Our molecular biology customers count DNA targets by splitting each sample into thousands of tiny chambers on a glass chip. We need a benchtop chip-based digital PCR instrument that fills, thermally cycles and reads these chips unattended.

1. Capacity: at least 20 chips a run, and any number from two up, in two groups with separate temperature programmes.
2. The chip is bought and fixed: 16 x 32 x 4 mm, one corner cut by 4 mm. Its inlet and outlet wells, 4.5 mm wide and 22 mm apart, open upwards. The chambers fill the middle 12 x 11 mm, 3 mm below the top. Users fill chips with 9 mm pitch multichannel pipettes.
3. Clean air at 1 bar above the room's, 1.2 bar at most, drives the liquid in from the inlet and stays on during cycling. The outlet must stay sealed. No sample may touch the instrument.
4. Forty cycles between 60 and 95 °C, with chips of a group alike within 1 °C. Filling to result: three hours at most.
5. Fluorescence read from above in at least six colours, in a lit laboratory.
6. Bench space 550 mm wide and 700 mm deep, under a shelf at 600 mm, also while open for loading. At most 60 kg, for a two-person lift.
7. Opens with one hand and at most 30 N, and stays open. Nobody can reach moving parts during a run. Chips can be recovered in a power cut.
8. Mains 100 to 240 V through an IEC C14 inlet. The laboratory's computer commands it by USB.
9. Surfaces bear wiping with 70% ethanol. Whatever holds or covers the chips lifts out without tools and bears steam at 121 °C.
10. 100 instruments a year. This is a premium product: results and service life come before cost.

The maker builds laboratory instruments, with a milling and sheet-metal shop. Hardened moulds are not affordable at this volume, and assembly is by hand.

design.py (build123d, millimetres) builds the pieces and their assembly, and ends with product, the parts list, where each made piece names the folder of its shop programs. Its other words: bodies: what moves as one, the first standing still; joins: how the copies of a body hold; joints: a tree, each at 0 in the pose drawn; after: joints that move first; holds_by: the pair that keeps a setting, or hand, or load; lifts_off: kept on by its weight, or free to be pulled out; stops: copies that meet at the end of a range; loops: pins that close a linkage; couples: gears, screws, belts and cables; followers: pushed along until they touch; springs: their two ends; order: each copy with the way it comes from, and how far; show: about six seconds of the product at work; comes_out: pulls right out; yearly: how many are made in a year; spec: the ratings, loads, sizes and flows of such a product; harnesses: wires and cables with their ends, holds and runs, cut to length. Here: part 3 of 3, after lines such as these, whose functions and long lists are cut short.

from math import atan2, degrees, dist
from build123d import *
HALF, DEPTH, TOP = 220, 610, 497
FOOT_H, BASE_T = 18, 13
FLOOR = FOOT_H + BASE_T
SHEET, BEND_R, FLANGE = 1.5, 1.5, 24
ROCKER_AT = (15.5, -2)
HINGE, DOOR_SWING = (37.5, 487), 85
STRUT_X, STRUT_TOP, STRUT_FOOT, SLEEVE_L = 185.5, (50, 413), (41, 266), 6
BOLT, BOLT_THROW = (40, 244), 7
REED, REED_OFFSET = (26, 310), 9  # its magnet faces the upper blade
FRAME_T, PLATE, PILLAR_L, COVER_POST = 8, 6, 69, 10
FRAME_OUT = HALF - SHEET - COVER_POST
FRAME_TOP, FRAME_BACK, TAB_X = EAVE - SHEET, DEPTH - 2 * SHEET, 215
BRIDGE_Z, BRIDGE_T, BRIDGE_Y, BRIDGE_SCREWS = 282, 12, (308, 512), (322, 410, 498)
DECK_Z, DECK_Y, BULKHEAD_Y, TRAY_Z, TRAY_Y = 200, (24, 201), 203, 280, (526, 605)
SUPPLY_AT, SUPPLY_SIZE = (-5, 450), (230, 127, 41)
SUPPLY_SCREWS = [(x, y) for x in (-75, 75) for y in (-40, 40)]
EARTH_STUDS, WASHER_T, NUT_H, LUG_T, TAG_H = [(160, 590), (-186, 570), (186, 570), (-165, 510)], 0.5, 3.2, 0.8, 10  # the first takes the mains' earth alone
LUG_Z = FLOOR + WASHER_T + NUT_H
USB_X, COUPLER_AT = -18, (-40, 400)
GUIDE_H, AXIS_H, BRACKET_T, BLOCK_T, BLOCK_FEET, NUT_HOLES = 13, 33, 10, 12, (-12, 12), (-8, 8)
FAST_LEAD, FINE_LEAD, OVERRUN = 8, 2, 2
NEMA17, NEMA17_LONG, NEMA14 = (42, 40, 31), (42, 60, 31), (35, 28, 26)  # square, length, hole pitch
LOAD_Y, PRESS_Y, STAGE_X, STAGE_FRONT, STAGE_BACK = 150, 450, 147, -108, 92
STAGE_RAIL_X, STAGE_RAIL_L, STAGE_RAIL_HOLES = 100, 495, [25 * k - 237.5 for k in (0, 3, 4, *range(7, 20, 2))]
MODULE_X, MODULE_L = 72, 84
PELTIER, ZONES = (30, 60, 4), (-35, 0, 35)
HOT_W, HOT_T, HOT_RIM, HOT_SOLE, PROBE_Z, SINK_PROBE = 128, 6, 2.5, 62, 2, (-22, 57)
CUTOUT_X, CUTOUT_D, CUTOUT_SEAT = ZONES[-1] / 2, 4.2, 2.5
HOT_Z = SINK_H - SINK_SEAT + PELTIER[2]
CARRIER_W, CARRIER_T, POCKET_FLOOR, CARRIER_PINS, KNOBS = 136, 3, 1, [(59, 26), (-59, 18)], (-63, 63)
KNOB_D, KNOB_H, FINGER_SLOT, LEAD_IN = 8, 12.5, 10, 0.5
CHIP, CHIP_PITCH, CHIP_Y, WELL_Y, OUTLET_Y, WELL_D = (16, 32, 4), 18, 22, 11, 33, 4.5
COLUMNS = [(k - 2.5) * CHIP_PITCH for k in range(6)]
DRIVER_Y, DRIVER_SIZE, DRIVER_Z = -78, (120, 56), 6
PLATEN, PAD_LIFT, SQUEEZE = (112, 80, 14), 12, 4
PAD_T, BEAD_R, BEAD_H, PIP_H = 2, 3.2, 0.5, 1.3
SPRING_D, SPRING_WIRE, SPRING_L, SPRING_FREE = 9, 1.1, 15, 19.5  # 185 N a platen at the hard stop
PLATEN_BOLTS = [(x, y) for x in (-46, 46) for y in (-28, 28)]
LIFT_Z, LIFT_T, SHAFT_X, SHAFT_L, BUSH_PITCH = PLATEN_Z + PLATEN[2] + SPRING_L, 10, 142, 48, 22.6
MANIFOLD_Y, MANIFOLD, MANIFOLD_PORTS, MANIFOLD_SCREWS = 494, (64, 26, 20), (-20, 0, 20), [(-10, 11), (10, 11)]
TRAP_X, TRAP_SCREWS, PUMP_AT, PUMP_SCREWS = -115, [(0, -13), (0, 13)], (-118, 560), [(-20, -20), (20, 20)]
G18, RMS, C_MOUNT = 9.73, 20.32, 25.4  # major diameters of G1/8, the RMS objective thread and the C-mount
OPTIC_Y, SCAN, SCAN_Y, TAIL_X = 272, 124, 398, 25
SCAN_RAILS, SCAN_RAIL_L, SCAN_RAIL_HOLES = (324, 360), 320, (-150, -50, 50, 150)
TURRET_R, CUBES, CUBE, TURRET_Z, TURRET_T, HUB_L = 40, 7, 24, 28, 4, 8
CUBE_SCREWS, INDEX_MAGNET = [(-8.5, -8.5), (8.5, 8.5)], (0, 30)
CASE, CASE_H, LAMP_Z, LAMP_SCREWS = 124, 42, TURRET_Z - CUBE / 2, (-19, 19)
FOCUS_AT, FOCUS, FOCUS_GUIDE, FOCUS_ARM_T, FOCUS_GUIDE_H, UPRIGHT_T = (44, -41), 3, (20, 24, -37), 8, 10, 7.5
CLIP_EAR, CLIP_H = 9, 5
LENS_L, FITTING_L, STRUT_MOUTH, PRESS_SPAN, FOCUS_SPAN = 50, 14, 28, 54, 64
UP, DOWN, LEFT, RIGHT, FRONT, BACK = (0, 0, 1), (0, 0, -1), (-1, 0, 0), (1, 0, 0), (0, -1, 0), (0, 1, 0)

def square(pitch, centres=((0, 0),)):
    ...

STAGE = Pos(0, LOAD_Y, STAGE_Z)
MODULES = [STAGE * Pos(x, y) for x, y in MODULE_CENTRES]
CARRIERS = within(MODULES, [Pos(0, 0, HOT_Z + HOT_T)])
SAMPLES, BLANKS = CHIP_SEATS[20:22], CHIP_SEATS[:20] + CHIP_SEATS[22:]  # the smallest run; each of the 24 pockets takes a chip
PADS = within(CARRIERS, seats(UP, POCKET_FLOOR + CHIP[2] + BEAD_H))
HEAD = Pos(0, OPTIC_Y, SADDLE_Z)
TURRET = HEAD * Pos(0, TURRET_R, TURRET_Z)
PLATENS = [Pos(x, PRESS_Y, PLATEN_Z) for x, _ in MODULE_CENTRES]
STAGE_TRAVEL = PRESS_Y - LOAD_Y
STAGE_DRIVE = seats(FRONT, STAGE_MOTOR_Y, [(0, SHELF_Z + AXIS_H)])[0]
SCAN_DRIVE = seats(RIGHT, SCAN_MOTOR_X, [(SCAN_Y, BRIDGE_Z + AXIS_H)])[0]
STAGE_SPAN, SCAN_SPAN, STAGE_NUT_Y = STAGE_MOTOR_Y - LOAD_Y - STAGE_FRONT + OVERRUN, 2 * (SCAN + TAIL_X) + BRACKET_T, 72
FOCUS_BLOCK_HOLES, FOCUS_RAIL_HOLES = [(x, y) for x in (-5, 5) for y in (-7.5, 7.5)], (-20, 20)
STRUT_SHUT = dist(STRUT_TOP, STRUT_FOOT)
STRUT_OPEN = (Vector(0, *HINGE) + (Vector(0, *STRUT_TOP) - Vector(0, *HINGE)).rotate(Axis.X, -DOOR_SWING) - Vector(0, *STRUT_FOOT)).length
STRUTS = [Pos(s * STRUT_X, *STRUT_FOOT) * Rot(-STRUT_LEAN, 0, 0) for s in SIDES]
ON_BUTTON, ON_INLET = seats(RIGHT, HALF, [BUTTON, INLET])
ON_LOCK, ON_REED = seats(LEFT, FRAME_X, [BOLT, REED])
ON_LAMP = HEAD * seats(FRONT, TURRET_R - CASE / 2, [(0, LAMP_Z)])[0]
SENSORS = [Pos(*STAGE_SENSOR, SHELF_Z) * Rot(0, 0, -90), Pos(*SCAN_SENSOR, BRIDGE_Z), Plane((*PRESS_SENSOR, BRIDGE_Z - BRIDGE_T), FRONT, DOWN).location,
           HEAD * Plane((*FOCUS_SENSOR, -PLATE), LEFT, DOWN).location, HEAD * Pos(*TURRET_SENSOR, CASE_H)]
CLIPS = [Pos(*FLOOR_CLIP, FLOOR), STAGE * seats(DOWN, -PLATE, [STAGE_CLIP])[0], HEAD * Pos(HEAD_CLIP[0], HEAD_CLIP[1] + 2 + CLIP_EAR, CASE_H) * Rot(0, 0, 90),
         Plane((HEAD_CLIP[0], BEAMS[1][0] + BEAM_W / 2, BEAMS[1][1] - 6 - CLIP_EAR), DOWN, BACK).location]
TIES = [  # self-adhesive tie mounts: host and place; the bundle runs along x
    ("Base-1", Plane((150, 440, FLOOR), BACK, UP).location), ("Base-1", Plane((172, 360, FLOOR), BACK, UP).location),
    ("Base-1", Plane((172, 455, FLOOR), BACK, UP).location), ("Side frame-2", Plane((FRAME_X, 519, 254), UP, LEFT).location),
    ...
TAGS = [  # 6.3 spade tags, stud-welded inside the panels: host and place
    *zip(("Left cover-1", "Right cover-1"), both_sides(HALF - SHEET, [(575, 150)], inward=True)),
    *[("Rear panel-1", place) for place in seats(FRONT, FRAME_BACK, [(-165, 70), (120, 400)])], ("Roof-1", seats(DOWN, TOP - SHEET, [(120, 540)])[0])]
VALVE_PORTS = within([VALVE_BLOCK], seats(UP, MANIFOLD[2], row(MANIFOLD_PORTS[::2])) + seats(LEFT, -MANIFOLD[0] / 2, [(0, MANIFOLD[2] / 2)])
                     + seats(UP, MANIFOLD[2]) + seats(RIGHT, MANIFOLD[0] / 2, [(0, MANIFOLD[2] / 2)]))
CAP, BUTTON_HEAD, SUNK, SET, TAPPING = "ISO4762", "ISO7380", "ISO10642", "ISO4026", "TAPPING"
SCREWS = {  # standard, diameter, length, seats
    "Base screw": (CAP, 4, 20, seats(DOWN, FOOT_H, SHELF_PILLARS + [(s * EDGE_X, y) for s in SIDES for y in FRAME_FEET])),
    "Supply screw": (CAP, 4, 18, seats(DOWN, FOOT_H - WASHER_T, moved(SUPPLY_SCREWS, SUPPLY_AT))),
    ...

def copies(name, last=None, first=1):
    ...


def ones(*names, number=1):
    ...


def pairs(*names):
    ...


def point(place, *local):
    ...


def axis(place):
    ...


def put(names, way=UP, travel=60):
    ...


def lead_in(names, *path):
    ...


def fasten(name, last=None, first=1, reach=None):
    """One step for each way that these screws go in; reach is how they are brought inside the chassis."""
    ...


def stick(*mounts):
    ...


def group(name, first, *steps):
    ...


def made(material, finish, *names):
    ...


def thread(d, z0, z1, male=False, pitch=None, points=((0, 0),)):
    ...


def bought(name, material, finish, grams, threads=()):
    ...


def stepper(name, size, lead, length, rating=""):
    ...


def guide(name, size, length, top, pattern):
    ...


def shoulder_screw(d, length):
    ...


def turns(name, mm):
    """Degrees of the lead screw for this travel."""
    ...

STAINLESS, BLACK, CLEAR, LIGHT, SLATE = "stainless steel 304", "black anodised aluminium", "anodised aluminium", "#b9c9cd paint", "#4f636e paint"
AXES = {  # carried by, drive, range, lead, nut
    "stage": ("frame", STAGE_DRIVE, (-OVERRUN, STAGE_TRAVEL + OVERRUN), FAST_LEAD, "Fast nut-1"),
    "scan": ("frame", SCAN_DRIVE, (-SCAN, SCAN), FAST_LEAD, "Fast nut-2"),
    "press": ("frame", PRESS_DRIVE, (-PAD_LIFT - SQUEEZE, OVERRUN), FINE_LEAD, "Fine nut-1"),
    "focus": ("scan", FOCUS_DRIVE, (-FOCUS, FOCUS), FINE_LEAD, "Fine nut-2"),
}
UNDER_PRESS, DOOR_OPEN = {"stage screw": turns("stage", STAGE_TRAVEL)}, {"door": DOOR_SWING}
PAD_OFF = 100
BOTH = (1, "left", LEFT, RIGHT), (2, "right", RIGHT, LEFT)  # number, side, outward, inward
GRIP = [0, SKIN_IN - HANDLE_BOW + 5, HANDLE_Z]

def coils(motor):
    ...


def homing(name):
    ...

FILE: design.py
SOCKETS = {  # of the main board: name, JST series, nets by pin
    "J2": ("Thermal boards", "VH", ["MOD1", "GND", "TX1", "RX1", "MOD2", "GND", "TX2", "RX2"]),
    "J3": ("Door", "XH", ["+24V", "LOCK_LOW", "DOOR", "GND", "STANDBY", "GND"]),
    "J4": ("Stage drive and exhaust", "PHD", coils("STAGE") + homing("STAGE") + ["+24V", "GND", "+24V", "GND", None]),
    "J5": ("Scan drive", "PHD", coils("SCAN") + homing("SCAN") + [None]),
    "J6": ("Head", "PHD", coils("TURRET") + coils("FOCUS") + ["+24V", "LAMP_LOW"] + homing("TURRET") + homing("FOCUS")),
    "J7": ("Press motor", "XH", coils("PRESS")),
    "J8": ("Press sensor", "PH", homing("PRESS")),
    "J9": ("Pressure sensor", "XH", ["+24V", "PRESSURE", "GND"]),
    "J10": ("Vent valve", "PH", ["+24V", "VALVE_LOW"]),
    "J11": ("Pump", "XH", ["+24V", "PUMP_LOW"]),
    "J12": ("Left heater", "PH", ["+24V", "HEATER1_LOW", "PLATEN1", "GND"]),
    "J13": ("Right heater", "PH", ["+24V", "HEATER2_LOW", "PLATEN2", "GND"]),
}
SOCKETS = {ref: (name, series, [f"24V_{ref}" if net == "+24V" else net for net in nets]) for ref, (name, series, nets) in SOCKETS.items()}  # each has its own fuse
COLOURS = {2: ("red", "black"), 3: ("brown", "black", "blue"), 4: ("red", "blue", "green", "black")}


def end(copy, where, out, by="lead", **more):
    return {"on": copy, "by": by, "at": where, "out": out, **more}


def plug(ref, board="Main board-1"):
    return {"board": board, "ref": ref}


def tie(n, bundle):
    return {"tie": f"Tie mount-{n}", "at": point(TIES[n - 1][1], 0, 0, 4.2 + bundle / 2), "along": TIES[n - 1][1].x_axis.direction}


def clip(n):
    return {"by": f"Cable clip-{n}", "at": point(CLIPS[n - 1], 0, 0, CLIP_H), "along": CLIPS[n - 1].y_axis.direction}


def lug(n, out=BACK):
    return end(f"Earth stud-{n}", [*EARTH_STUDS[n - 1], LUG_Z], out, "ring M4", row=UP)


def spade(n):
    place = TAGS[n - 1][1]
    return end(f"Earth tag-{n}", point(place, 0, 0, TAG_H), axis(place), "spade 6.3")


def earth_lead(name, a, b, *via):
    return {"name": f"{name} earth", "after": "Clip screw-4", "ends": {"a": a, "b": b}, "runs": [["a", *via, "b"]], "wires": [["PE", "a.1", "b.1", "1 mm2 green-yellow"]]}


def loom(ref, units, runs, holds=None, after="Clip screw-4"):
    """The harness on one socket of the main board; units are (name, end, wires, amps) in the order of its pins."""
    name, _, nets = SOCKETS[ref]
    cores = [(unit, k, colour, amps) for unit, _, count, amps in units for k, colour in enumerate(COLOURS[count], 1)]
    return {"name": name, "after": after, "ends": {"main": plug(ref), **{unit[0]: unit[1] for unit in units}}, "holds": holds or {}, "runs": runs,
            "wires": [[nets[pin], f"main.{pin + 1}", f"{unit}.{k}", f"AWG26 flex {colour}", amps] for pin, (unit, k, colour, amps) in enumerate(cores)]}


def pigtail(ref, unit, amps, *via):
    return loom(ref, [("unit", unit, len(SOCKETS[ref][2]), amps)], [["unit", *via, "main"]])


def module_leads(n):
    module, face, sole = MODULES[n - 1], -MODULE_L / 2, -HOT_SOLE / 2

    def leads(copy, local, out, ref, nets, size, amps, via, holds=None):
        return {"name": f"{copy} leads", "after": "Board screw-8", "holds": holds or {}, "runs": [["unit", *via, "board"]],
                "ends": {"unit": end(copy, point(module, *local), out, row=UP if holds else RIGHT), "board": plug(ref, f"Thermal board-{n}") | {"keyed": "numbered sleeves"}},
                "wires": [[net, f"board.{k}", f"unit.{k}", f"{size} PTFE {COLOURS[2][k - 1]}", amps] for k, net in enumerate(nets, 1)]}

    return [leads(f"Thermal cutout-{n}", (CUTOUT_X, sole - 6, HOT_Z + CUTOUT_SEAT - CUTOUT_D / 2), FRONT, "J2", ["+24V", "VM"], "AWG18", 6, [83, point(module, CUTOUT_X, face - 4, HOT_Z)]),
            leads(f"Sink fan-{n}", (-30, 75, 40), LEFT, "J3", ["FAN", "GND"], "AWG26", 0.2, [98, point(module, -66, 48, 40), "tie", 95], {"tie": tie(9 + n, 2)}),
            *[leads(f"Peltier-{3 * n - 2 + k}", (x - 8, -PELTIER[1] / 2, HOT_Z - 1.5), FRONT, f"J{4 + k}", [f"TEC{k + 1}B", f"TEC{k + 1}A"], "AWG22", 2,
                    [75, point(module, x - 8, face - 4, HOT_Z - 1.7)]) for k, x in enumerate(ZONES)],
            *[leads(f"Thermistor-{3 * n - 2 + k}", (x, sole, HOT_Z + PROBE_Z), FRONT, f"J{7 + k}", [f"NTC{k + 1}", "GND"], "AWG28", 0.01,
                    [76, point(module, x, face - 4, HOT_Z)]) for k, x in enumerate(ZONES)],
            leads(f"Thermistor-{6 + n}", (SINK_PROBE[0], face, SINK_PROBE[1]), FRONT, "J11", ["NTC4", "GND"], "AWG28", 0.01, [54])]


def hose(name, start, finish, *via):
    return {"name": name, "after": "Clip screw-4", "ends": {"a": end(*start, "fitting"), "b": end(*finish, "fitting")}, "runs": [["a", *via, "b"]],
            "cables": [{"kind": "PA hose", "d": 4, "from": "a", "to": "b"}]}


HEAD_LOOM = loom("J6", [
    ("turret", end("Turret motor-1", point(HEAD, -17.5, 30, CASE_H + 22), LEFT), 4, 1), ("focus", end("Focus motor-1", point(HEAD, *FOCUS_AT, NEMA14[1]), UP), 4, 1),
    ("lamp", end("Lamp-1", point(ON_LAMP, 0, 14, 20), UP), 2, 0.2), ("index", end("Index sensor-1", point(SENSORS[4], -4, 0, 3.5), LEFT), 3, 0.02),
    ("home", end("Home sensor-4", point(SENSORS[3], -4, 0, 3.5), RIGHT), 3, 0.02)],
    [["lamp", 95, point(HEAD, 25, -28, 52), "right"], ["focus", 75, "right"], ["home", 125, point(HEAD, 66, 4, -2), point(HEAD, 66, -8, 40), point(HEAD, 50, -5, 50), "right"],
     ["right", 155, point(HEAD, 30, 62, 58), point(HEAD, -15, 64, 62), "join"], ["turret", 55, "left"], ["camera", 150, point(HEAD, -55, 0, 110), "left"], ["left", 29.5, "join"], ["index", 62, "join"],
     ["join", 40, "moving"], {"via": ["moving", 270, [35, 373, 348], [82, 373, 395], [35, 373, 443], "fixed"], "cover": "braid"},
     ["fixed", 110, "split"], ["split", 140, "socket"], {"via": ["split", 170, "main"], "cover": "braid"}],
    {"right": tie(8, 3.6), "left": tie(9, 5.2), "join": {"at": point(HEAD, -55, 74, 48.5), "along": BACK}, "moving": clip(3), "fixed": clip(4),
     "split": {"at": [-60, 460, 420], "along": BACK}})
HEAD_LOOM["ends"] |= {"camera": end("Camera-1", point(HEAD, 0, 0, CASE_H + LENS_L + 42), UP, "USB-C", exit=LEFT),
                      "socket": end("Camera socket-1", [COUPLER_AT[0], FRAME_BACK + SHEET - 24, COUPLER_AT[1]], FRONT, "USB-C")}
HEAD_LOOM["cables"] = [{"kind": "USB 3 robot cable", "d": 3.8, "from": "camera", "to": "socket", "amps": 0.6}]
DOOR_LOOM = loom("J3", [
    ("lock", end("Lock-1", point(ON_LOCK), RIGHT, "JST PH 2"), 2, 0.2), ("reed", end("Door switch-1", point(ON_REED), RIGHT), 2, 0.01),
    ("button", end("Standby switch-1", point(ON_BUTTON, 0, 9.5, -24), UP, "JST PH 2"), 2, 0.01)],
    [{"via": via, "dressed": True, "cover": "sleeve"} for via in (
        ["lock", 91, [212, *BOLT], [211, 70, 260], "tape 110"], ["reed", 96, [211, *REED], [211, 70, 295], "tape 110"],
        ["button", 142, [200, 109, 180], [211, 109, 184], [211, 85, 265], "tape 110"],
        ["tape 110", 120, "tape 230", 120, "tape 350", 120, "tape 470", 116, [211, 505, 305], [195, 525, 325], "main"])],
    {f"tape {y}": {"by": "tape", "on": "Side frame-2", "at": [FRAME_OUT + 1.6, y, 288], "along": BACK} for y in range(110, 471, 120)}, after="Lock screw-2")
TERMINALS = Pos(SUPPLY_AT[0] + SUPPLY_SIZE[0] / 2 - 7, SUPPLY_AT[1], FLOOR + 18)

HARNESSES = [
    *module_leads(1), *module_leads(2), HEAD_LOOM, DOOR_LOOM,
    {"name": "Mains", "after": "Earth nut-8",
     "ends": {"inlet": end("Mains inlet-1", point(ON_INLET, 0, -18, -42), LEFT, "spade 6.3", row=BACK, pitch=9),
              "supply": end("Power supply-1", point(TERMINALS, 0, 45, 0), RIGHT, "fork", row=UP, pins={str(k): point(TERMINALS, 0, 25 + 10 * k, 0) for k in (1, 2, 3)}),
              "earth": lug(1, FRONT)},
     "holds": {"split": tie(14, 5.5)}, "runs": [["inlet", 95, [140, 560, 60], "split"], ["split", 55, "supply"], ["split", 95, [148, 516, 36], [158, 530, 35], "earth"]],
     "wires": [["L", "inlet.1", "supply.1", "1 mm2 brown", 6], ["N", "inlet.2", "supply.2", "1 mm2 blue", 6],
               ["PE", "inlet.3", "earth.1", "1 mm2 green-yellow"], ["PE", "inlet.3", "supply.3", "1 mm2 green-yellow"]]},
    *[earth_lead(f"{side.title()} cover", lug(n + 1), spade(n), 155, [180 * out[0], 597, 70], [165 * out[0], 580, 135]) for n, side, out, _ in BOTH],
    earth_lead("Rear panel", lug(4), spade(3), 120), earth_lead("Roof", spade(4), spade(5), 145, [120, 520, 410]) | {"after": "@rear panel"},
    {"name": "24 V", "after": "Earth nut-8", "holds": {"floor": tie(1, 6), "wall": tie(4, 6) | {"after": "Clip screw-4"}},
     "ends": {"supply": end("Power supply-1", point(TERMINALS, 0, -50, 0), RIGHT, "fork", row=UP, pins={str(k): point(TERMINALS, 0, 10 * k - 65, 0) for k in (1, 2)}),
              "main": plug("J1") | {"after": "Clip screw-4"}},
     "runs": [["supply", 65, "floor", 260, [165, 470, 60], [192, 505, 130], "wall", 165, [192, 520, 320], [182, 545, 350], "main"]],
     "wires": [["GND", "supply.1", "main.1", "AWG12 silicone black", 19], ["VIN", "supply.2", "main.2", "AWG12 silicone red", 19]]},
    {"name": "Thermal boards", "after": "Clip screw-4", "ends": {"main": plug("J2"), "left": plug("J1", "Thermal board-1"), "right": plug("J1", "Thermal board-2")},
     "holds": {"top": tie(5, 6.5), "rear": tie(3, 6.5), "floor": tie(2, 6.5), "fixed": clip(1), "moving": clip(2), "hood": tie(12, 6.5), "across": tie(13, 4.5)},
     "runs": [{"via": ["main", 110, [146, 530, 335], "top", 280, [165, 510, 90], "rear", 100, "floor", 125, "fixed"], "cover": "ties"},
              {"via": ["fixed", 285, [172, 80, 36], [172, 42, 75], [172, 75, 114], "moving"], "cover": "braid"},
              ["moving", 150, point(STAGE, 172, -25, 10), point(STAGE, 170, -55, 45), "hood"], ["hood", 58, "right"], ["hood", 112, "across", 90, "left"]],
     "wires": [[net, f"main.{4 * n - 4 + k}", f"{side}.{k}", size, amps] for n, side, *_ in BOTH for k, (net, size, amps) in enumerate([
         (f"MOD{n}>+24V", "AWG18 flex red", 6.3), ("GND", "AWG18 flex black", 6.3), (f"TX{n}>RX", "AWG22 flex white", 0.01), (f"RX{n}>TX", "AWG22 flex green", 0.01)], 1)]},
    loom("J4", [("motor", end("Stage motor-1", point(STAGE_DRIVE, 0, 21, -20), UP), 4, 1), ("home", end("Home sensor-1", point(SENSORS[0], -4, 0, 3.5), BACK), 3, 0.02),
                *[(f"{side} fan", end(f"Exhaust fan-{n}", [30 * out[0], 595, 200], inward, "spade 2.8", row=UP, pitch=8), 2, 0.13) for n, side, out, inward in BOTH]],
         [["motor", 80, "split"], ["home", 155, [-30, 556, 150], "split"], ["left fan", 70, "split"], ["right fan", 70, "split"],
          ["split", 65, "tray", 160, [90, 535, 260], [101, 519, 275], [101, 522, 312], "main"]], {"split": {"at": [0, 570, 235], "along": UP}, "tray": tie(7, 4)}),
    loom("J5", [("motor", end("Scan motor-1", point(SCAN_DRIVE, 21, -10, -28), BACK), 4, 1), ("home", end("Home sensor-2", point(SENSORS[1], -4, 0, 3.5), LEFT), 3, 0.02)],
         [["motor", 35, "tie"], ["home", 115, [-192, 370, 287], "tie"], {"via": ["tie", 240, [-170, 478, 322], [-120, 505, 338], [-50, 535, 335], "main"], "cover": "braid"}], {"tie": tie(6, 3.2)}),
    pigtail("J7", end("Press motor-1", [-10, PRESS_Y + 15, BRIDGE_Z + NEMA17_LONG[1]], UP), 1, 125, [-10, 500, 360]),
    pigtail("J8", end("Home sensor-3", point(SENSORS[2], -4, 0, 3.5), BACK), 0.02, 90, [10, 519, 278], [16, 524, 310]),
    pigtail("J9", end("Pressure sensor-1", point(VALVE_PORTS[3], 0, 0, 26), UP), 0.02, 85),
    pigtail("J10", end("Vent valve-1", point(VALVE_PORTS[4], 0, 9, 28), UP), 0.05, 65),
    pigtail("J11", end("Pump-1", [PUMP_AT[0] + 20, PUMP_AT[1], TRAY_Z + SHEET + 31.5], UP), 0.2, 55),
    *[pigtail(f"J{11 + n}", end(f"Platen heater-{n}", point(PLATENS[n - 1], 22 * out[0], 0, PLATEN[2] + 1.5), UP), 1, 200, point(PLATENS[n - 1], 22 * out[0], 5, 85),
              point(PLATENS[n - 1], 8 * out[0], 50, 110)) for n, _, out, _ in BOTH],
    *[hose(f"{side.title()} hose", (f"Platen fitting-{n}", point(PLATENS[n - 1], 0, 0, PLATEN[2] + FITTING_L), UP),
           (f"Hose fitting-{n}", point(VALVE_PORTS[n - 1], 0, 0, FITTING_L), UP), 205, [70 * out[0], 452, 330], [46 * out[0], 472, 362]) for n, side, out, _ in BOTH],
    hose("Trap hose", ("Hose fitting-3", point(VALVE_PORTS[2], 0, 0, FITTING_L), LEFT), ("Trap-1", [TRAP_X + 24, MANIFOLD_Y, BRIDGE_Z + 10], RIGHT), 47),
    hose("Pump hose", ("Trap-1", [TRAP_X - 24, MANIFOLD_Y, BRIDGE_Z + 10], LEFT), ("Pump-1", [PUMP_AT[0] - 28, PUMP_AT[1], TRAY_Z + 28], LEFT), 95),
]

product = {
    "name": "Chip-based digital PCR instrument",
    "yearly": 100,
    "pieces": {
        **made("aluminium 6061-T6", "#36474f paint", "Base"),
        **made("aluminium 6061-T6", "#a9bec6 paint", "Handle"),
        **made("aluminium 6061-T6", BLACK, "Side frame", "Beam", "Bridge", "Door arm", "Hinge post", "Motor bracket", "End block", "Nut block",
               "Lift plate", "Carrier", "Saddle", "Turret case", "Turret", "Focus post", "Focus arm"),
        **made("aluminium 6061-T6", CLEAR, "Pillar", "Blank", "Thermal plate", "Platen", "Manifold", "Strut spacer", "Strut foot spacer", "Stop collar"),
        **made("aluminium tooling plate", "aluminium", "Shelf", "Stage plate"),
        **made("PEEK", "#b8a888 plastic", "Knob"),
        **made("aluminium 6063-T6", CLEAR, "Heat sink"),
        **made("aluminium 5052-H32", BLACK, "Deck", "Bulkhead", "Tray"),
        **made(STAINLESS, "stainless steel", "Hood"),
        **made("steel DC01", LIGHT, "Left cover", "Right cover", "Roof", "Rear panel"),
        **made("cast polyurethane", LIGHT, "Fascia"),
        **made("cast polyurethane", SLATE, "Left cheek", "Right cheek", "Door"),
        **made("PC", "#283338 plastic", "Door skin"),
        **made("PA12", "black plastic", "Duct", "Louvre"),
        **made("foam", "black rubber", "Air filter"),
        **made("silicone", "black rubber", "Drip tray"),
        **made("silicone", "#b5523c rubber", "Pad"),
        **made("spring steel", "steel", "Platen spring"),
        **made("FR4", "green", "Thermal board", "Main board"),
        **{name: {"bought": f"{kind} {'' if kind == TAPPING else 'M'}{d}x{length}"} for name, (kind, d, length, _) in SCREWS.items()},
        "Cover screw": {"bought": "ISO7380 M4x8", "finish": "blackened steel"},
        **{name: {"bought": size} for name, size in {
            "Clinch nut": "CLINCH M4", "Tray nut": "CLINCH M3", "Tray standoff": "STANDOFF M3x8",
            "Door magnet": "MAGNET 10x3", "Index magnet": "MAGNET 6x4", "Bumper": "FOOT 10x3", "Earth stud": "ROD M4x25",
            "Earth nut": "ISO4032 M4", "Rail pin": "ISO2338 4x8", "Bearing outer ring": "BEARING 625", "Bearing inner ring": "BEARING 625"}.items()},
        "Foot": bought("rubber foot 38 x 18 with M8 stud", "rubber", "#8fa8b2 rubber", 30, thread(8, FOOT_H, FOOT_H + 12, True)),
        "Earth tag": bought("weld-on earth tag 6.3 x 0.8, capped during coating", "steel DC01", "steel", 1),
        "Roof pin": bought("grooved pin ISO 8745 4 x 20", "steel", "steel", 2),  # drawn without its grooves
        "Cover pin": bought("grooved pin ISO 8745 5 x 16", "steel", "steel", 2.4),  # drawn without its grooves
        "Carrier pin": bought("grooved pin 4 x 10.5, half-length grooves, cone tip", STAINLESS, "stainless steel", 1),  # drawn without its grooves
        "Insulating bush": bought("shoulder washer for M3, 8 x 2.5, sleeve 4 x 4", "PEEK", "#b8a888 plastic", 0.2),
        "Disc spring": bought("disc springs DIN 2093 8 x 3.2 x 0.5, six in series, 360 N", "spring steel", "blackened steel", 1),  # drawn as one ring, squeezed from 4.2
        "Toothed washer": bought("toothed lock washer DIN 6797 A 4.3", "spring steel", "zinc steel", 0.1),
        "Insert": bought("knurled brass insert M4 x 6 for bonding into thermosets", "brass C360", "brass", 0.7, thread(4, 0, -6)),
        "Strut sleeve": bought("steel spacer sleeve 8 x 5.3 x 6", "steel", "zinc steel", 1.3),
        "Light seal": bought("self-adhesive soft foam tape 4 wide, 4.5 thick", "foam", "black rubber", 1),  # drawn as the shut door squeezes it
        "Cover standoff": bought("hexagon standoff M4 x 10, male-female", "brass C360", "nickel", 3, thread(4, 0, -6, True) + thread(4, COVER_POST, 3)),
        "Board standoff": bought("hexagon standoff M3 x 6, male-female", "brass C360", "nickel", 1, thread(3, 0, -5, True) + thread(3, DRIVER_Z, 2)),
        "Cable clip": bought("nylon P-clip 7.4", "PA6", "black plastic", 1),
        "Tie mount": bought("self-adhesive cable tie mount 12 x 12", "PA6", "white plastic", 0.3),
        "Hinge pin": shoulder_screw(5, 10), "Platen bolt": shoulder_screw(5, 25),
        "Gas spring": bought("gas spring 6/15, stroke 80, 25 N, oil-damped extension", "steel", "black paint", 60),
        "Gas spring rod": bought("gas spring 6/15, stroke 80, 25 N, oil-damped extension", "steel", "chrome", 25),
        "Lock": bought("solenoid bolt lock 24 V 5 W, continuous duty, power to lock, spring retracts", "steel", "zinc steel", 45),
        "Lock bolt": bought("solenoid bolt lock 24 V 5 W, continuous duty, power to lock, spring retracts", "steel", "chrome", 5),
        "Door switch": bought("reed switch, flange mount, 10 to 15 AT, 0.5 A", "PA6", "black plastic", 4),
        **guide("Stage", "MGN12H", STAGE_RAIL_L, GUIDE_H, square(20)), **guide("Scan", "MGN12H", SCAN_RAIL_L, GUIDE_H, square(20)),
        **guide("Focus", "MGN9C", 50, FOCUS_GUIDE_H, FOCUS_BLOCK_HOLES),
        **stepper("Stage", NEMA17, FAST_LEAD, STAGE_SPAN), **stepper("Scan", NEMA17, FAST_LEAD, SCAN_SPAN),
        **stepper("Press", NEMA17_LONG, FINE_LEAD, PRESS_SPAN, ", long stack, bearings for 500 N of thrust"), **stepper("Focus", NEMA14, FINE_LEAD, FOCUS_SPAN),
        "Fast nut": bought("flanged lead nut Tr8x8", "phosphor bronze", "brass", 12, thread(8, -10, 5, pitch=2)),
        "Fine nut": bought("flanged lead nut Tr8x2", "phosphor bronze", "brass", 12, thread(8, -10, 5, pitch=2)),
        "Turret motor": bought("NEMA 14 stepper motor 24 V 1 A, D-shaft", "steel", "black paint", 130, thread(3, 0, -4.5, points=square(NEMA14[2]))),

        "Turret shaft": bought("NEMA 14 stepper motor 24 V 1 A, D-shaft", "steel", "steel", 8),
        "Home sensor": bought("inductive proximity sensor 24 V NPN, 4 mm", "PBT-GF30", "#e0a020 plastic", 8),
        "Index sensor": bought("Hall proximity sensor 24 V NPN", "PBT-GF30", "#e0a020 plastic", 8),
        "Peltier": bought("Peltier module for thermal cycling 30 x 60 x 4, 24 V 48 W, sealed, graphite faced, lapped to 0.02", "alumina", "white plastic", 25),
        "Thermistor": bought("NTC thermistor probe 10k, 2 x 19", STAINLESS, "stainless steel", 0.3),
        "Thermal cutout": bought("thermal fuse 133 C 10 A, 4 x 14.5, sleeved", "copper", "nickel", 0.5),
        "Sink fan": bought("fan 60 x 25, 24 V 4 W", "PBT-GF30", "black plastic", 65),
        "Exhaust fan": bought("fan 120 x 25, 24 V 3 W, with 2.8 terminals", "PBT-GF30", "black plastic", 150),
        "Chip": bought("digital PCR chip 16 x 32 x 4, glass sandwich, 20,000 chambers", "glass", "#9fd4e0 plastic", 4.5),  # a consumable
        "Ball bushing": bought("flanged linear ball bushing LMK12UU", "steel", "steel", 70),
        "Guide shaft": bought("hardened linear shaft 12 g6 x 48, ends tapped M4", "hardened shaft steel", "chrome", 40, thread(4, 0, 10) + thread(4, SHAFT_L, SHAFT_L - 10)),
        "Platen heater": bought("self-adhesive heater mat 80 x 72, 24 V 24 W with thermistor and thermal fuse", "polyimide", "#c87820 plastic", 12),
        "Platen fitting": bought("push-in fitting G1/8 for 4 mm hose, with sealing ring", "brass C360", "nickel", 12, thread(G18, 0, -4, True)),
        "Hose fitting": bought("push-in fitting M5 for 4 mm hose, with sealing ring", "brass C360", "nickel", 5, thread(5, 0, -4, True)),
        "Pressure sensor": bought("pressure sensor M5, 0 to 2 bar, 1 to 5 V", STAINLESS, "grey plastic", 10, thread(5, 0, -4, True)),
        "Vent valve": bought("solenoid valve 2/2 M5, normally open, 24 V 1 W", "brass C360", "nickel", 40, thread(5, 0, -4, True)),
        "Trap": bought("in-line dust and water trap with hydrophobic membrane, 4 mm ports", "PP", "white plastic", 15),
        "Pump": bought("diaphragm air pump, brushless, 24 V 5 W, 1.2 bar at most", "PPS-GF40", "black plastic", 110),
        "Filter cube": bought("fluorescence cube 24 mm: exciter, dichroic and emitter of one channel", "aluminium 6061-T6", BLACK, 20, thread(3, 0, -5, points=CUBE_SCREWS)),
        "Lamp": bought("collimated white LED lamp 24 V 5 W with driver and sink", "aluminium 6061-T6", BLACK, 55),
        "Tube lens": bought("tube lens f 75, C-mount both ends, the upper on a swivel with lock ring", "aluminium 6061-T6", BLACK, 70, thread(C_MOUNT, 0, -4, True) + thread(C_MOUNT, LENS_L, LENS_L + 4, True)),
        "Camera": bought("CMOS camera 20 MP, C-mount, USB 3, 3 W", "aluminium 6061-T6", "#28508c paint", 80, thread(C_MOUNT, 0, 6)),  # fed by the computer through the camera socket
        "Objective": bought("objective 4x NA 0.13, working distance 17, infinity corrected, RMS", "brass C360", "chrome", 60, thread(RMS, 0, 4.5, True)),
        "Power supply": bought("enclosed power supply 100-240 V to 24 V 500 W", "aluminium 5052-H32", "aluminium", 1300, thread(4, 0, 5, points=SUPPLY_SCREWS)),
        "Terminal cover": bought("clip-on terminal cover of the power supply", "PC V0", "clear", 4),
        "Inlet boot": bought("insulating boot for IEC power entry modules", "TPE", "black rubber", 8),
        "Mains inlet": bought("snap-in IEC C14 inlet with filter, two 5 x 20 fuses 6.3 A and rocker switch 5 N", "PA6 V0", "#8a9aa0 plastic", 70),
        "Rocker": bought("snap-in IEC C14 inlet with filter, two 5 x 20 fuses 6.3 A and rocker switch 5 N", "PA6 V0", "#283338 plastic", 2),
        "Standby switch": bought("push button switch 19 mm, momentary, 4 N, with plug socket", STAINLESS, "#7f98a5 paint", 18, thread(19, 0, -12, True, 1)),
        "Switch nut": bought("panel nut M19 x 1", "brass C360", "nickel", 3, thread(19, 0, 3, pitch=1)),
        "Standby button": bought("push button switch 19 mm, momentary, 4 N, with plug socket", STAINLESS, "#7f98a5 paint", 3),
        "Camera socket": bought("snap-in USB 3 panel coupler, type C to type B", "PA6", "black plastic", 15),
    },
    "bodies": {
        "frame": ["Base-1"],
        "door": ones("Door", "Door skin", "Handle") + pairs("Door arm", "Hinge pin", "Strut pin", "Strut spacer", "Strut sleeve", "Handle screw")
        + copies("Insert", 4) + copies("Arm screw") + copies("Door magnet", 3),
        **{f"{side} {body}": [f"{name}-{n}"] for n, side, *_ in BOTH for body, name in (("rod", "Gas spring rod"), ("strut", "Gas spring"))},
        "lock": ["Lock bolt-1"], "rocker": ["Rocker-1"], "standby": ["Standby button-1"],
        "stage screw": ones("Stage lead screw", "Bearing inner ring"), "scan screw": ["Scan lead screw-1", "Bearing inner ring-2"],
        "press screw": ["Press lead screw-1"], "focus screw": ["Focus lead screw-1"],
        "stage": ones("Stage plate", "Hood", "Drip tray", "Nut block", "Fast nut") + ones("Cable clip", "Clip screw", number=2) + copies("Stage carriage", 4)
        + pairs("Heat sink", "Thermal plate", "Thermal cutout", "Duct", "Sink fan", "Thermal board", "Nut block screw", "Flange screw")
        + copies("Peltier", 6) + copies("Thermistor", 8) + copies("Carrier pin", 4) + copies("Insulating bush", 16) + copies("Disc spring", 16)
        + copies("Board standoff", 8) + copies("Board screw", 8) + copies("Pillar", 10, 7) + copies("Tie mount", 13, 10)
        + [c for kind in ("Stage plate", "Sink", "Thermal plate", "Duct", "Fan", "Pillar", "Hood") for c in copies(f"{kind} screw")],
        "left carrier": ["Carrier-1"] + pairs("Knob", "Knob screw") + copies("Blank", 12),
        "right carrier": ["Carrier-2", "Chip-1"] + copies("Knob", 4, 3) + copies("Knob screw", 4, 3) + copies("Blank", 22, 13),
        "left pad": ["Pad-1"], "right pad": ["Pad-2"],
        "chip": ["Chip-2"],  # every chip and blank lifts out as this one does
        "press": ones("Lift plate", "Fine nut") + pairs("Guide shaft", "Stop collar", "Shaft screw", "Collar screw") + copies("Flange screw", 6, 5),
        **{f"{side} platen": ones("Platen", "Platen heater", "Platen fitting", number=n)
           + copies("Platen bolt", 4 * n, 4 * n - 3) + copies("Gallery plug", 6 * n, 6 * n - 5) for n, side, *_ in BOTH},
        "scan": ones("Saddle", "Turret case", "Turret motor", "Lamp", "Tube lens", "Camera", "Focus post", "Focus rail", "Focus motor", "Index sensor")
        + ones("Nut block", "Fast nut", number=2) + ones("Cable clip", "Clip screw", number=3) + ["Home sensor-4"] + pairs("Scan carriage", "Lamp screw", "Focus rail screw", "Focus post screw")
        + copies("Nut block screw", 4, 3) + copies("Flange screw", 4, 3) + copies("Motor screw", 16, 9) + copies("Sensor screw", 5, 4) + copies("Saddle screw") + copies("Case screw") + copies("Tie mount", 9, 8),
        "turret": ones("Turret", "Turret shaft", "Turret set screw", "Index magnet") + copies("Filter cube", CUBES) + copies("Cube screw"),
        "focus": ones("Focus arm", "Focus carriage", "Objective") + ["Fine nut-2"] + copies("Flange screw", 8, 7) + copies("Focus arm screw"),
    },
    "joins": [
        ["Door skin-1", "Door-1", "glue"], ["Light seal-1", "Left cheek-1", "glue"], ["Light seal-2", "Right cheek-1", "glue"], ["Index magnet-1", "Turret-1", "glue"],
        ["Mains inlet-1", "Right cover-1", "snap"], ["Camera socket-1", "Rear panel-1", "snap"], ["Terminal cover-1", "Power supply-1", "snap"], ["Inlet boot-1", "Mains inlet-1", "press"],
        ["Air filter-1", "Base-1", "glue"],  # peelable tape under its rim
        *[["Drip tray-1", host, "glue"] for host in ["Hood-1"] + pairs("Thermal plate")],  # silicone RTV
        ["Thermistor-7", "Heat sink-1", "glue"], ["Thermistor-8", "Heat sink-2", "glue"],
        ["Bearing inner ring-1", "Stage lead screw-1", "glue"], ["Bearing inner ring-2", "Scan lead screw-1", "glue"],  # retaining compound
        *[[f"Earth tag-{n}", host, "weld"] for n, (host, _) in enumerate(TAGS, 1)],
        *[[f"Tie mount-{n}", host, "glue"] for n, (host, _) in enumerate(TIES, 1)],
        *[[copy, host, how] for names, host, how in [
            (copies("Insert", 4) + copies("Door magnet", 3), "Door-1", "glue"), (copies("Door magnet", 5, 4) + pairs("Bumper"), "Fascia-1", "glue"),
            (copies("Cover pin", 4), "Base-1", "press"), (copies("Rail pin", 3), "Shelf-1", "press"), (pairs("Clinch nut"), "Rear panel-1", "press"),
            (pairs("Roof pin"), "Beam-1", "press"), (copies("Tray standoff", 6) + pairs("Tray nut"), "Tray-1", "press"),
            (copies("Blank", 12), "Carrier-1", "rests"), (copies("Blank", 22, 13) + ["Chip-1"], "Carrier-2", "rests")] for copy in names],
        *[[copy, f"{host}-{n}", how] for n in (1, 2) for name, each, host, how in [
            ("Thermistor", 3, "Thermal plate", "glue"), ("Thermal cutout", 1, "Thermal plate", "glue"), ("Carrier pin", 2, "Thermal plate", "press"),  # heat-conducting epoxy
            ("Platen heater", 1, "Platen", "glue"), ("Bearing outer ring", 1, "End block", "glue")]  # its own adhesive; retaining compound
          for copy in copies(name, each * n, each * (n - 1) + 1)],
    ],
    "joints": [
        {"name": "lock", "type": "slide", "on": "frame", "moves": "lock", "at": point(ON_LOCK, 0, 0, 16), "axis": LEFT, "range": [0, BOLT_THROW]},  # thrown only while the reed switch finds the door shut
        {"name": "door", "type": "hinge", "on": "frame", "moves": "door", "at": [0, *HINGE], "axis": LEFT, "range": [0, DOOR_SWING], "holds_by": ["Gas spring-1", "Gas spring rod-1"]},
        *[joint for (n, side, *_), strut in zip(BOTH, STRUTS) for joint in (
            {"name": f"{side} rod", "type": "hinge", "on": "frame", "moves": f"{side} rod", "at": point(strut), "axis": RIGHT},
            {"name": f"{side} strut", "type": "slide", "on": f"{side} rod", "moves": f"{side} strut", "at": point(strut), "axis": axis(strut), "range": [-2, STRUT_OPEN - STRUT_SHUT]})],
        # Motor current holds stage, scanner and turret; all drives wait for the shut door, and the program keeps stage and press apart
        *[joint for name, (on, drive, travel, _, _) in AXES.items() for joint in (
            {"name": f"{name} screw", "type": "hinge", "on": on, "moves": f"{name} screw", "at": point(drive), "axis": axis(drive),
             "range": [turns(name, mm) for mm in travel], **({"after": UNDER_PRESS} if name == "press" else {})},
            {"name": name, "type": "slide", "on": on, "moves": name, "at": point(drive), "axis": [-v for v in axis(drive)], "range": travel})],
        {"name": "turret", "type": "hinge", "on": "scan", "moves": "turret", "at": point(TURRET), "axis": UP},
        *[{"name": f"{side} platen", "type": "slide", "on": "press", "moves": f"{side} platen", "at": point(PLATENS[n - 1]), "axis": UP, "range": [0, SQUEEZE + PIP_H - BEAD_H]} for n, side, *_ in BOTH],
        # Carriers and chips lie by their weight; their ranges end just clear of pins and pockets
        *[{"name": f"{side} carrier", "type": "slide", "on": "stage", "moves": f"{side} carrier", "at": point(CARRIERS[n - 1]), "axis": UP, "range": [0, 6],
           "lifts_off": True, "comes_out": True, "holds_by": "hand", "after": DOOR_OPEN} for n, side, *_ in BOTH],
        *[{"name": f"{side} pad", "type": "slide", "on": f"{side} carrier", "moves": f"{side} pad", "at": point(PADS[n - 1]), "axis": UP, "range": [0, PAD_OFF],
           "lifts_off": True, "comes_out": True, "holds_by": "hand", "after": DOOR_OPEN} for n, side, *_ in BOTH],
        {"name": "chip", "type": "slide", "on": "right carrier", "moves": "chip", "at": point(SAMPLES[1]), "axis": UP, "range": [0, 3],
         "lifts_off": True, "comes_out": True, "holds_by": "hand", "after": DOOR_OPEN | {"right pad": PAD_OFF}},
        {"name": "rocker", "type": "hinge", "on": "frame", "moves": "rocker", "at": point(ON_INLET, 0, *ROCKER_AT), "axis": BACK, "range": [0, 20], "holds_by": ["Rocker-1", "Mains inlet-1"]},
        {"name": "standby", "type": "slide", "on": "frame", "moves": "standby", "at": point(ON_BUTTON), "axis": LEFT, "range": [0, 2]},
    ],
    "stops": [{"joint": joint, "at": value, "between": [a, b]} for joint, value, a, b in [
        ("door", 0, "Door-1", "Bumper-1"), ("door", DOOR_SWING, "Gas spring-1", "Gas spring rod-1"),
        ("lock", 0, "Lock bolt-1", "Lock-1"), ("standby", 2, "Standby button-1", "Standby switch-1"),
        ("stage", -OVERRUN, "Stage plate-1", "End block-1"), ("stage", STAGE_TRAVEL + OVERRUN, "Stage plate-1", "Motor bracket-1"),
        ("scan", -SCAN, "Saddle-1", "End block-2"), ("scan", SCAN, "Saddle-1", "Motor bracket-2"),
        ("press", -PAD_LIFT - SQUEEZE, "Stop collar-1", "Ball bushing-1"), ("press", OVERRUN, "Lift plate-1", "Ball bushing-1"),
        ("focus", -FOCUS, "Focus carriage-1", "Focus post-1"), ("focus", FOCUS, "Focus carriage-1", "Focus post-1"),
        ("left platen", 0, "Platen bolt-1", "Lift plate-1"), ("right platen", 0, "Platen bolt-5", "Lift plate-1"),
        ("left carrier", 0, "Carrier-1", "Thermal plate-1"), ("right carrier", 0, "Carrier-2", "Thermal plate-2")]],
    "loops": [{"between": [f"{side} strut", "door"], "at": [out[0] * STRUT_X, *STRUT_TOP], "axis": RIGHT} for _, side, out, _ in BOTH],
    "couples": [{"follows": name, "drive": f"{name} screw", "ratio": lead / 360, "starts": lead // 2, "between": [nut, f"{name.title()} lead screw-1"]}
                for name, (_, _, _, lead, nut) in AXES.items()],
    "followers": [{"joint": f"{side} platen", "between": [f"Platen-{n}", f"Pad-{n}"], "toward": -1} for n, side, *_ in BOTH],
    "springs": [{"copy": f"Platen spring-{4 * n - 3 + k}", "from": [f"{side} platen", point(PLATENS[n - 1], x, y, PLATEN[2])],
                 "to": ["press", point(PLATENS[n - 1], x, y, PLATEN[2] + SPRING_L)]} for n, side, *_ in BOTH for k, (x, y) in enumerate(PLATEN_BOLTS)],
    "order": [
        {"put": ["Base-1"]}, put(copies("Foot", 4), DOWN), put(ones("Power supply", "Cable clip", "Air filter") + copies("Cover pin", 4) + copies("Earth stud", 4) + copies("Pillar", 6)),
        put(copies("Toothed washer", 8, 5), DOWN), *fasten("Supply screw"), *fasten("Base screw", 6), *fasten("Clip screw", 1), *stick(1, 2, 3, 14),
        put(copies("Toothed washer", 4)), put(copies("Earth nut", 4)), put(copies("Toothed washer", 18, 15)), put(copies("Earth nut", 8, 5)),  # the upper ones come off again for the lugs
        put("Terminal cover-1"),
        *[group(f"{side} module", f"Heat sink-{n}", *stick(9 + n), put(f"Thermistor-{6 + n}", FRONT), put(copies("Peltier", 3 * n, 3 * n - 2)),
                group(f"{side} plate", f"Thermal plate-{n}", put(copies("Carrier pin", 2 * n, 2 * n - 1)), put(copies("Thermistor", 3 * n, 3 * n - 2) + [f"Thermal cutout-{n}"], FRONT)),
                put(f"@{side} plate"), *[put(copies(name, 8 * n, 8 * n - 7), DOWN, 80) for name in ("Insulating bush", "Disc spring", "Thermal plate screw")]) for n, side, *_ in BOTH],
        group("stage plate", "Stage plate-1", put(["Nut block-1"] + copies("Pillar", 10, 7) + copies("Board standoff", 8)), *fasten("Nut block screw", 2), *fasten("Pillar screw"),
              put("Fast nut-1", FRONT), *fasten("Flange screw", 2), put("Cable clip-2", DOWN), *fasten("Clip screw", 2, 2),
              put("@left module"), put("@right module"), *fasten("Sink screw")),
        group("shelf", "Shelf-1", put(copies("Rail pin", 3))), put("@shelf"), *fasten("Shelf screw"),
        put(["Stage rail-1"] + pairs("Stage carriage")), put(["Stage rail-2"] + copies("Stage carriage", 4, 3)), *fasten("Stage rail screw"),
        put("Home sensor-1"), *fasten("Sensor screw", 1), put("@stage plate"), *fasten("Stage plate screw"),
        group("stage drive", "Motor bracket-1", put(ones("Stage motor", "Stage lead screw"), BACK, 540), *fasten("Motor screw", 4)), put("@stage drive", BACK, 220),
        group("stage end", "End block-1", put(ones("Bearing outer ring", "Bearing inner ring"), BACK)), put("@stage end", FRONT), *fasten("Stage block screw"),
        *[group(f"{side} fan", f"Duct-{n}", put(f"Sink fan-{n}", BACK), *fasten("Fan screw", 4 * n, 4 * n - 3)) for n, side, *_ in BOTH],
        put("@left fan", UP, 90), put("@right fan", UP, 90), *fasten("Duct screw"), put(pairs("Thermal board"), UP, 90), *fasten("Board screw", 8),
        group("hood", "Hood-1", *stick(12, 13)), put("@hood"), *fasten("Hood screw"), put("Drip tray-1"),
        group("turret", "Turret-1", put(copies("Filter cube", CUBES), DOWN), *fasten("Cube screw"), put("Index magnet-1")),
        group("case", "Turret case-1", put(ones("Turret motor", "Turret shaft")), *fasten("Motor screw", 16, 13), put("@turret", DOWN),
              *fasten("Turret set screw"),  # it waits in the hub, and is tightened through the lamp's hole
              put("Lamp-1", FRONT), *fasten("Lamp screw"), put(["Index sensor-1", "Cable clip-3", "Tube lens-1"]), *fasten("Sensor screw", 5, 5), *fasten("Clip screw", 3, 3), put("Camera-1"), *stick(8, 9)),
        group("saddle", "Saddle-1", put(["Nut block-2"]), *fasten("Nut block screw", 4, 3), put("Fast nut-2", RIGHT), *fasten("Flange screw", 4, 3),
              put("Focus post-1", DOWN), *fasten("Focus post screw"),
              put(ones("Focus motor", "Focus lead screw"), UP, 80), *fasten("Motor screw", 12, 9),
              put(ones("Focus rail", "Focus carriage"), FRONT), *fasten("Focus rail screw"), put("Home sensor-4", RIGHT), *fasten("Sensor screw", 4, 4)),
        group("focus arm", "Focus arm-1", put("Fine nut-2"), *fasten("Flange screw", 8, 7), put("Objective-1", DOWN)),
        *[group(f"{side} platen", f"Platen-{n}", *fasten("Gallery plug", 6 * n, 6 * n - 5),
                put(ones("Platen heater", "Platen fitting", number=n) + copies("Platen spring", 4 * n, 4 * n - 3))) for n, side, *_ in BOTH],
        group("press", "Lift plate-1", put(["Fine nut-1"] + pairs("Guide shaft")), *fasten("Flange screw", 6, 5), *fasten("Shaft screw"),
              put("@left platen", DOWN), put("@right platen", DOWN), put(copies("Platen bolt", 8))),
        group("manifold", "Manifold-1", put(pairs("Hose fitting") + ["Pressure sensor-1"]), put("Hose fitting-3", LEFT), put("Vent valve-1", RIGHT)),
        group("bridge", "Bridge-1", *[put(ones("Scan rail", "Scan carriage", number=n)) for n in (1, 2)], *fasten("Scan rail screw"),
              put("Home sensor-2"), put("Home sensor-3", DOWN), *fasten("Sensor screw", 3, 2), put("@saddle", UP, 90), *fasten("Saddle screw"),
              put("@case"), *fasten("Case screw"), put("@focus arm", DOWN), *fasten("Focus arm screw"),
              group("scan drive", "Motor bracket-2", put(ones("Scan motor", "Scan lead screw"), LEFT, 330), *fasten("Motor screw", 8, 5)), put("@scan drive", LEFT, 200),
              group("scan end", "End block-2", put(ones("Bearing outer ring", "Bearing inner ring", number=2), LEFT)), put("@scan end", RIGHT), *fasten("Scan block screw"),
              put(ones("Press motor", "Press lead screw"), UP, 80), *fasten("Press motor screw"), put(pairs("Ball bushing") + ["Trap-1"]), *fasten("Bushing screw"), *fasten("Trap screw"),
              put("@press", DOWN, 80), put(pairs("Stop collar")), *fasten("Collar screw"), put("@manifold"), *fasten("Manifold screw"), *stick(5, 6)),
        group("right frame", "Side frame-2", put("Door switch-1", LEFT), *fasten("Lock screw", 4, 3), put("Cover standoff-2", RIGHT), *stick(4)),
        put("Side frame-1", LEFT), put("Cover standoff-1", LEFT), put("@right frame", RIGHT), *fasten("Base screw", 12, 7),
        group("tray", "Tray-1", put(copies("Tray standoff", 6) + pairs("Tray nut"), DOWN), put(ones("Main board", "Pump")), *fasten("Board screw", 14, 9), *fasten("Pump screw"), *stick(7)),
        group("door", "Door-1", put(copies("Insert", 4) + copies("Door magnet", 3), BACK), put("Door skin-1", FRONT), put("Handle-1", FRONT), *fasten("Handle screw"),
              put(pairs("Door arm"), BACK), *fasten("Arm screw"), put(pairs("Hinge post"), BACK), put("Hinge pin-1", RIGHT), put("Hinge pin-2", LEFT),
              *[step for n, _, out, _ in BOTH for step in (put(f"Strut spacer-{n}", out), put(f"Strut sleeve-{n}", out),
                                                         put(ones("Gas spring", "Gas spring rod", number=n), out), put(f"Strut pin-{n}", out))]),
        group("fascia", "Fascia-1", put(copies("Door magnet", 5, 4) + pairs("Bumper"), FRONT)),
        group("hinge beam", "Beam-1", put(pairs("Roof pin"), BACK)),
        put("@bridge", UP, 300), put("@tray", UP, 250), *fasten("Tray screw", reach=(0, 200, -150)), put("@hinge beam"), put("Beam-2"), *fasten("Frame screw"), put("Cable clip-4", BACK), *fasten("Clip screw", 4, 4),
        put("Deck-1", FRONT, 220), put("Bulkhead-1", UP, 280), *fasten("Panel screw", reach=(0, 0, 300)), put("@fascia", FRONT),
        *[step for n, side, *_ in BOTH for step in (
            group(f"{side} carrier", f"Carrier-{n}", put(copies("Knob", 2 * n, 2 * n - 1)), *fasten("Knob screw", 2 * n, 2 * n - 1),
                  put(copies("Blank", 12) if n == 1 else copies("Blank", 22, 13) + pairs("Chip")), put(f"Pad-{n}")),
            lead_in(f"@{side} carrier", (0, 0, 40), (0, -220, 0)))],
        *[step for n, side, out, _ in BOTH for step in (group(f"{side} cheek", f"{side.title()} cheek-1", put(f"Light seal-{n}", FRONT)), put(f"@{side} cheek", out))], *fasten("Trim screw"),
        put("@door", FRONT, 80), *fasten("Post screw"), lead_in(pairs("Strut foot spacer"), (0, 50, 0), (0, 0, 250)),
        *[lead_in(f"{name}-{n + 2}", (30 * inward[0], 0, 0), (0, 50, 0), (0, 0, 250)) for name in ("Strut sleeve", "Strut pin") for n, _, _, inward in BOTH],
        lead_in(ones("Lock", "Lock bolt"), (0, 0, -14), (0, 60, 0), (0, 0, 280)), *fasten("Lock screw", 2, reach=(0, 80, 260)),
        group("rear panel", "Rear panel-1", put(copies("Earth tag", 4, 3), FRONT),
              put(pairs("Clinch nut", "Exhaust fan"), FRONT), *fasten("Exhaust screw"), put(pairs("Louvre"), FRONT), *fasten("Louvre screw"), put("Camera socket-1", BACK)), put("@rear panel", BACK),
        group("left cover", "Left cover-1", put("Earth tag-1", RIGHT)), lead_in("@left cover", (0, 0.4, 3.2), (-60, 0, 0)),
        group("right cover", "Right cover-1", put("Earth tag-2", LEFT), put(ones("Mains inlet", "Rocker"), RIGHT), put(ones("Standby switch", "Standby button"), RIGHT),
              put(ones("Switch nut", "Inlet boot"), LEFT)),
        lead_in("@right cover", (0, 0.4, 3.2), (70, 0, 0)), put(copies("Toothed washer", 14, 9)), *fasten("Cover screw"),
        group("roof", "Roof-1", put("Earth tag-5", DOWN)), lead_in("@roof", (0, 10, 0), (0, 0, 80)), *fasten("Roof screw"),
    ],
    "harnesses": HARNESSES,
    "show": [
        {"move": {"door": DOOR_SWING}, "seconds": 1.2}, {"move": {"left carrier": 6}, "seconds": 0.3}, {"move": {"left carrier": 0}, "seconds": 0.3},
        {"move": {"door": 0}, "seconds": 1}, {"move": {"lock": BOLT_THROW}, "seconds": 0.2}, {"move": UNDER_PRESS, "seconds": 0.8},
        {"move": {"press screw": turns("press", -PAD_LIFT - SQUEEZE)}, "seconds": 0.4}, {"move": {"press screw": 0}, "seconds": 0.4},
        {"move": {"stage screw": turns("stage", OPTIC_Y - LOAD_Y + CHIP_Y), "scan screw": turns("scan", -MODULE_X - COLUMNS[3])}, "seconds": 0.6},
        {"move": {"turret": 360}, "light": True, "seconds": 0.6}, {"move": {"stage screw": 0, "scan screw": 0}, "seconds": 0.5}, {"move": {"lock": 0}, "seconds": 0.2},
    ],
    "spec": {
        "size": [2 * HALF, 628, TOP], "volts": 230, "watts": 500, "hot": {copy: 100 for copy in pairs("Thermal plate")} | {copy: 70 for copy in pairs("Platen heater")},
        "mates": [["Focus arm-1", "RMS nosepiece"], ["Turret case-1", "C-mount female"]],
        # Air at 1 bar drives sample and oil from the inlet well into the chambers, and stays on while they cycle; the surplus ends in the sealed outlet well
        "wetted": ["Chip-1", "Pad-2"], "meets": ["water", "ethanol"], "range_c": [4, 100], "bar": 1,
        "work": [{"drive": "stage screw", "by": "motor", "out": "stage", "travel": STAGE_TRAVEL, "newtons": 20, "rated": 300},
                 {"drive": "scan screw", "by": "motor", "out": "scan", "travel": 2 * (MODULE_X + COLUMNS[-1] + 4), "newtons": 15, "rated": 300},
                 {"drive": "press screw", "by": "motor", "out": "press", "travel": PAD_LIFT + SQUEEZE, "newtons": 370, "rated": 450}],
        "acts": [  # the curves of the two bought switches are drawn to their rated forces
            {"act": "switch on", "joint": "rocker", "from": 0, "to": 20, "grip": "Rocker-1", "at": point(ON_INLET, 0, ROCKER_AT[0] - 6, 2), "hold": "Base-1",
             "by": ["Mains inlet-1"], "curve": [[0, 0], [8, 5], [12, -1], [20, 0]], "source": "worked"},
            {"act": "key press", "joint": "standby", "from": 0, "to": 2, "grip": "Standby button-1", "at": point(ON_BUTTON, 0, 0, 1.2), "hold": "Base-1",
             "by": ["Standby switch-1"], "curve": [[0, 0], [0.2, 2], [2, 4]], "source": "worked"},
            {"act": "door open", "joint": "door", "from": 0, "to": DOOR_SWING, "grip": "Handle-1", "at": GRIP, "hold": "Base-1",
             "by": pairs("Gas spring", "Door magnet"), "curve": [[0, 22], [2, 4], [17, 0], [30, -3], [60, -6], [DOOR_SWING, -6]], "source": "worked"},
            {"act": "lift carrier", "joint": "left carrier", "from": 0, "to": 6, "grip": "Knob-1", "at": point(CARRIERS[0], KNOBS[0], 0, KNOB_H), "hold": "Base-1",
             "by": [["Carrier-1", "Carrier pin-1"]], "curve": [[0, 1.5], [4, 1.4], [6, 1.4]], "source": "worked"},
            {"act": "seat chip", "joint": "chip", "from": 3, "to": 0, "grip": "Chip-2", "at": point(SAMPLES[1], 0, 0, CHIP[2]), "hold": "Carrier-2",
             "by": [["Chip-2", "Carrier-2"]], "curve": [[3, -0.05], [0, -0.05]], "source": "worked"},
            {"act": "lay pad", "joint": "right pad", "from": PAD_OFF, "to": 0, "grip": "Pad-2", "at": point(PADS[1], 0, -PLATEN[1] / 2 - 7, PAD_T / 2), "hold": "Carrier-2",
             "by": [["Pad-2", "Knob-3"]], "curve": [[PAD_OFF, -0.2], [0, -0.2]], "source": "worked"},
            {"act": "load carrier", "joint": "right carrier", "from": 6, "to": 0, "grip": "Knob-4", "at": point(CARRIERS[1], KNOBS[1], 0, KNOB_H), "hold": "Base-1",
             "by": [["Carrier-2", "Carrier pin-3"]], "curve": [[6, -1.4], [4, -1.4], [0, -1.3]], "source": "worked"},
            {"act": "door close", "joint": "door", "from": DOOR_SWING, "to": 0, "grip": "Handle-1", "at": GRIP, "hold": "Base-1",
             "by": pairs("Gas spring", "Door magnet"), "curve": [[DOOR_SWING, 8], [60, 8], [30, 4], [17, 0], [2, -4], [0, -22]], "source": "worked"},
        ],
    },
}
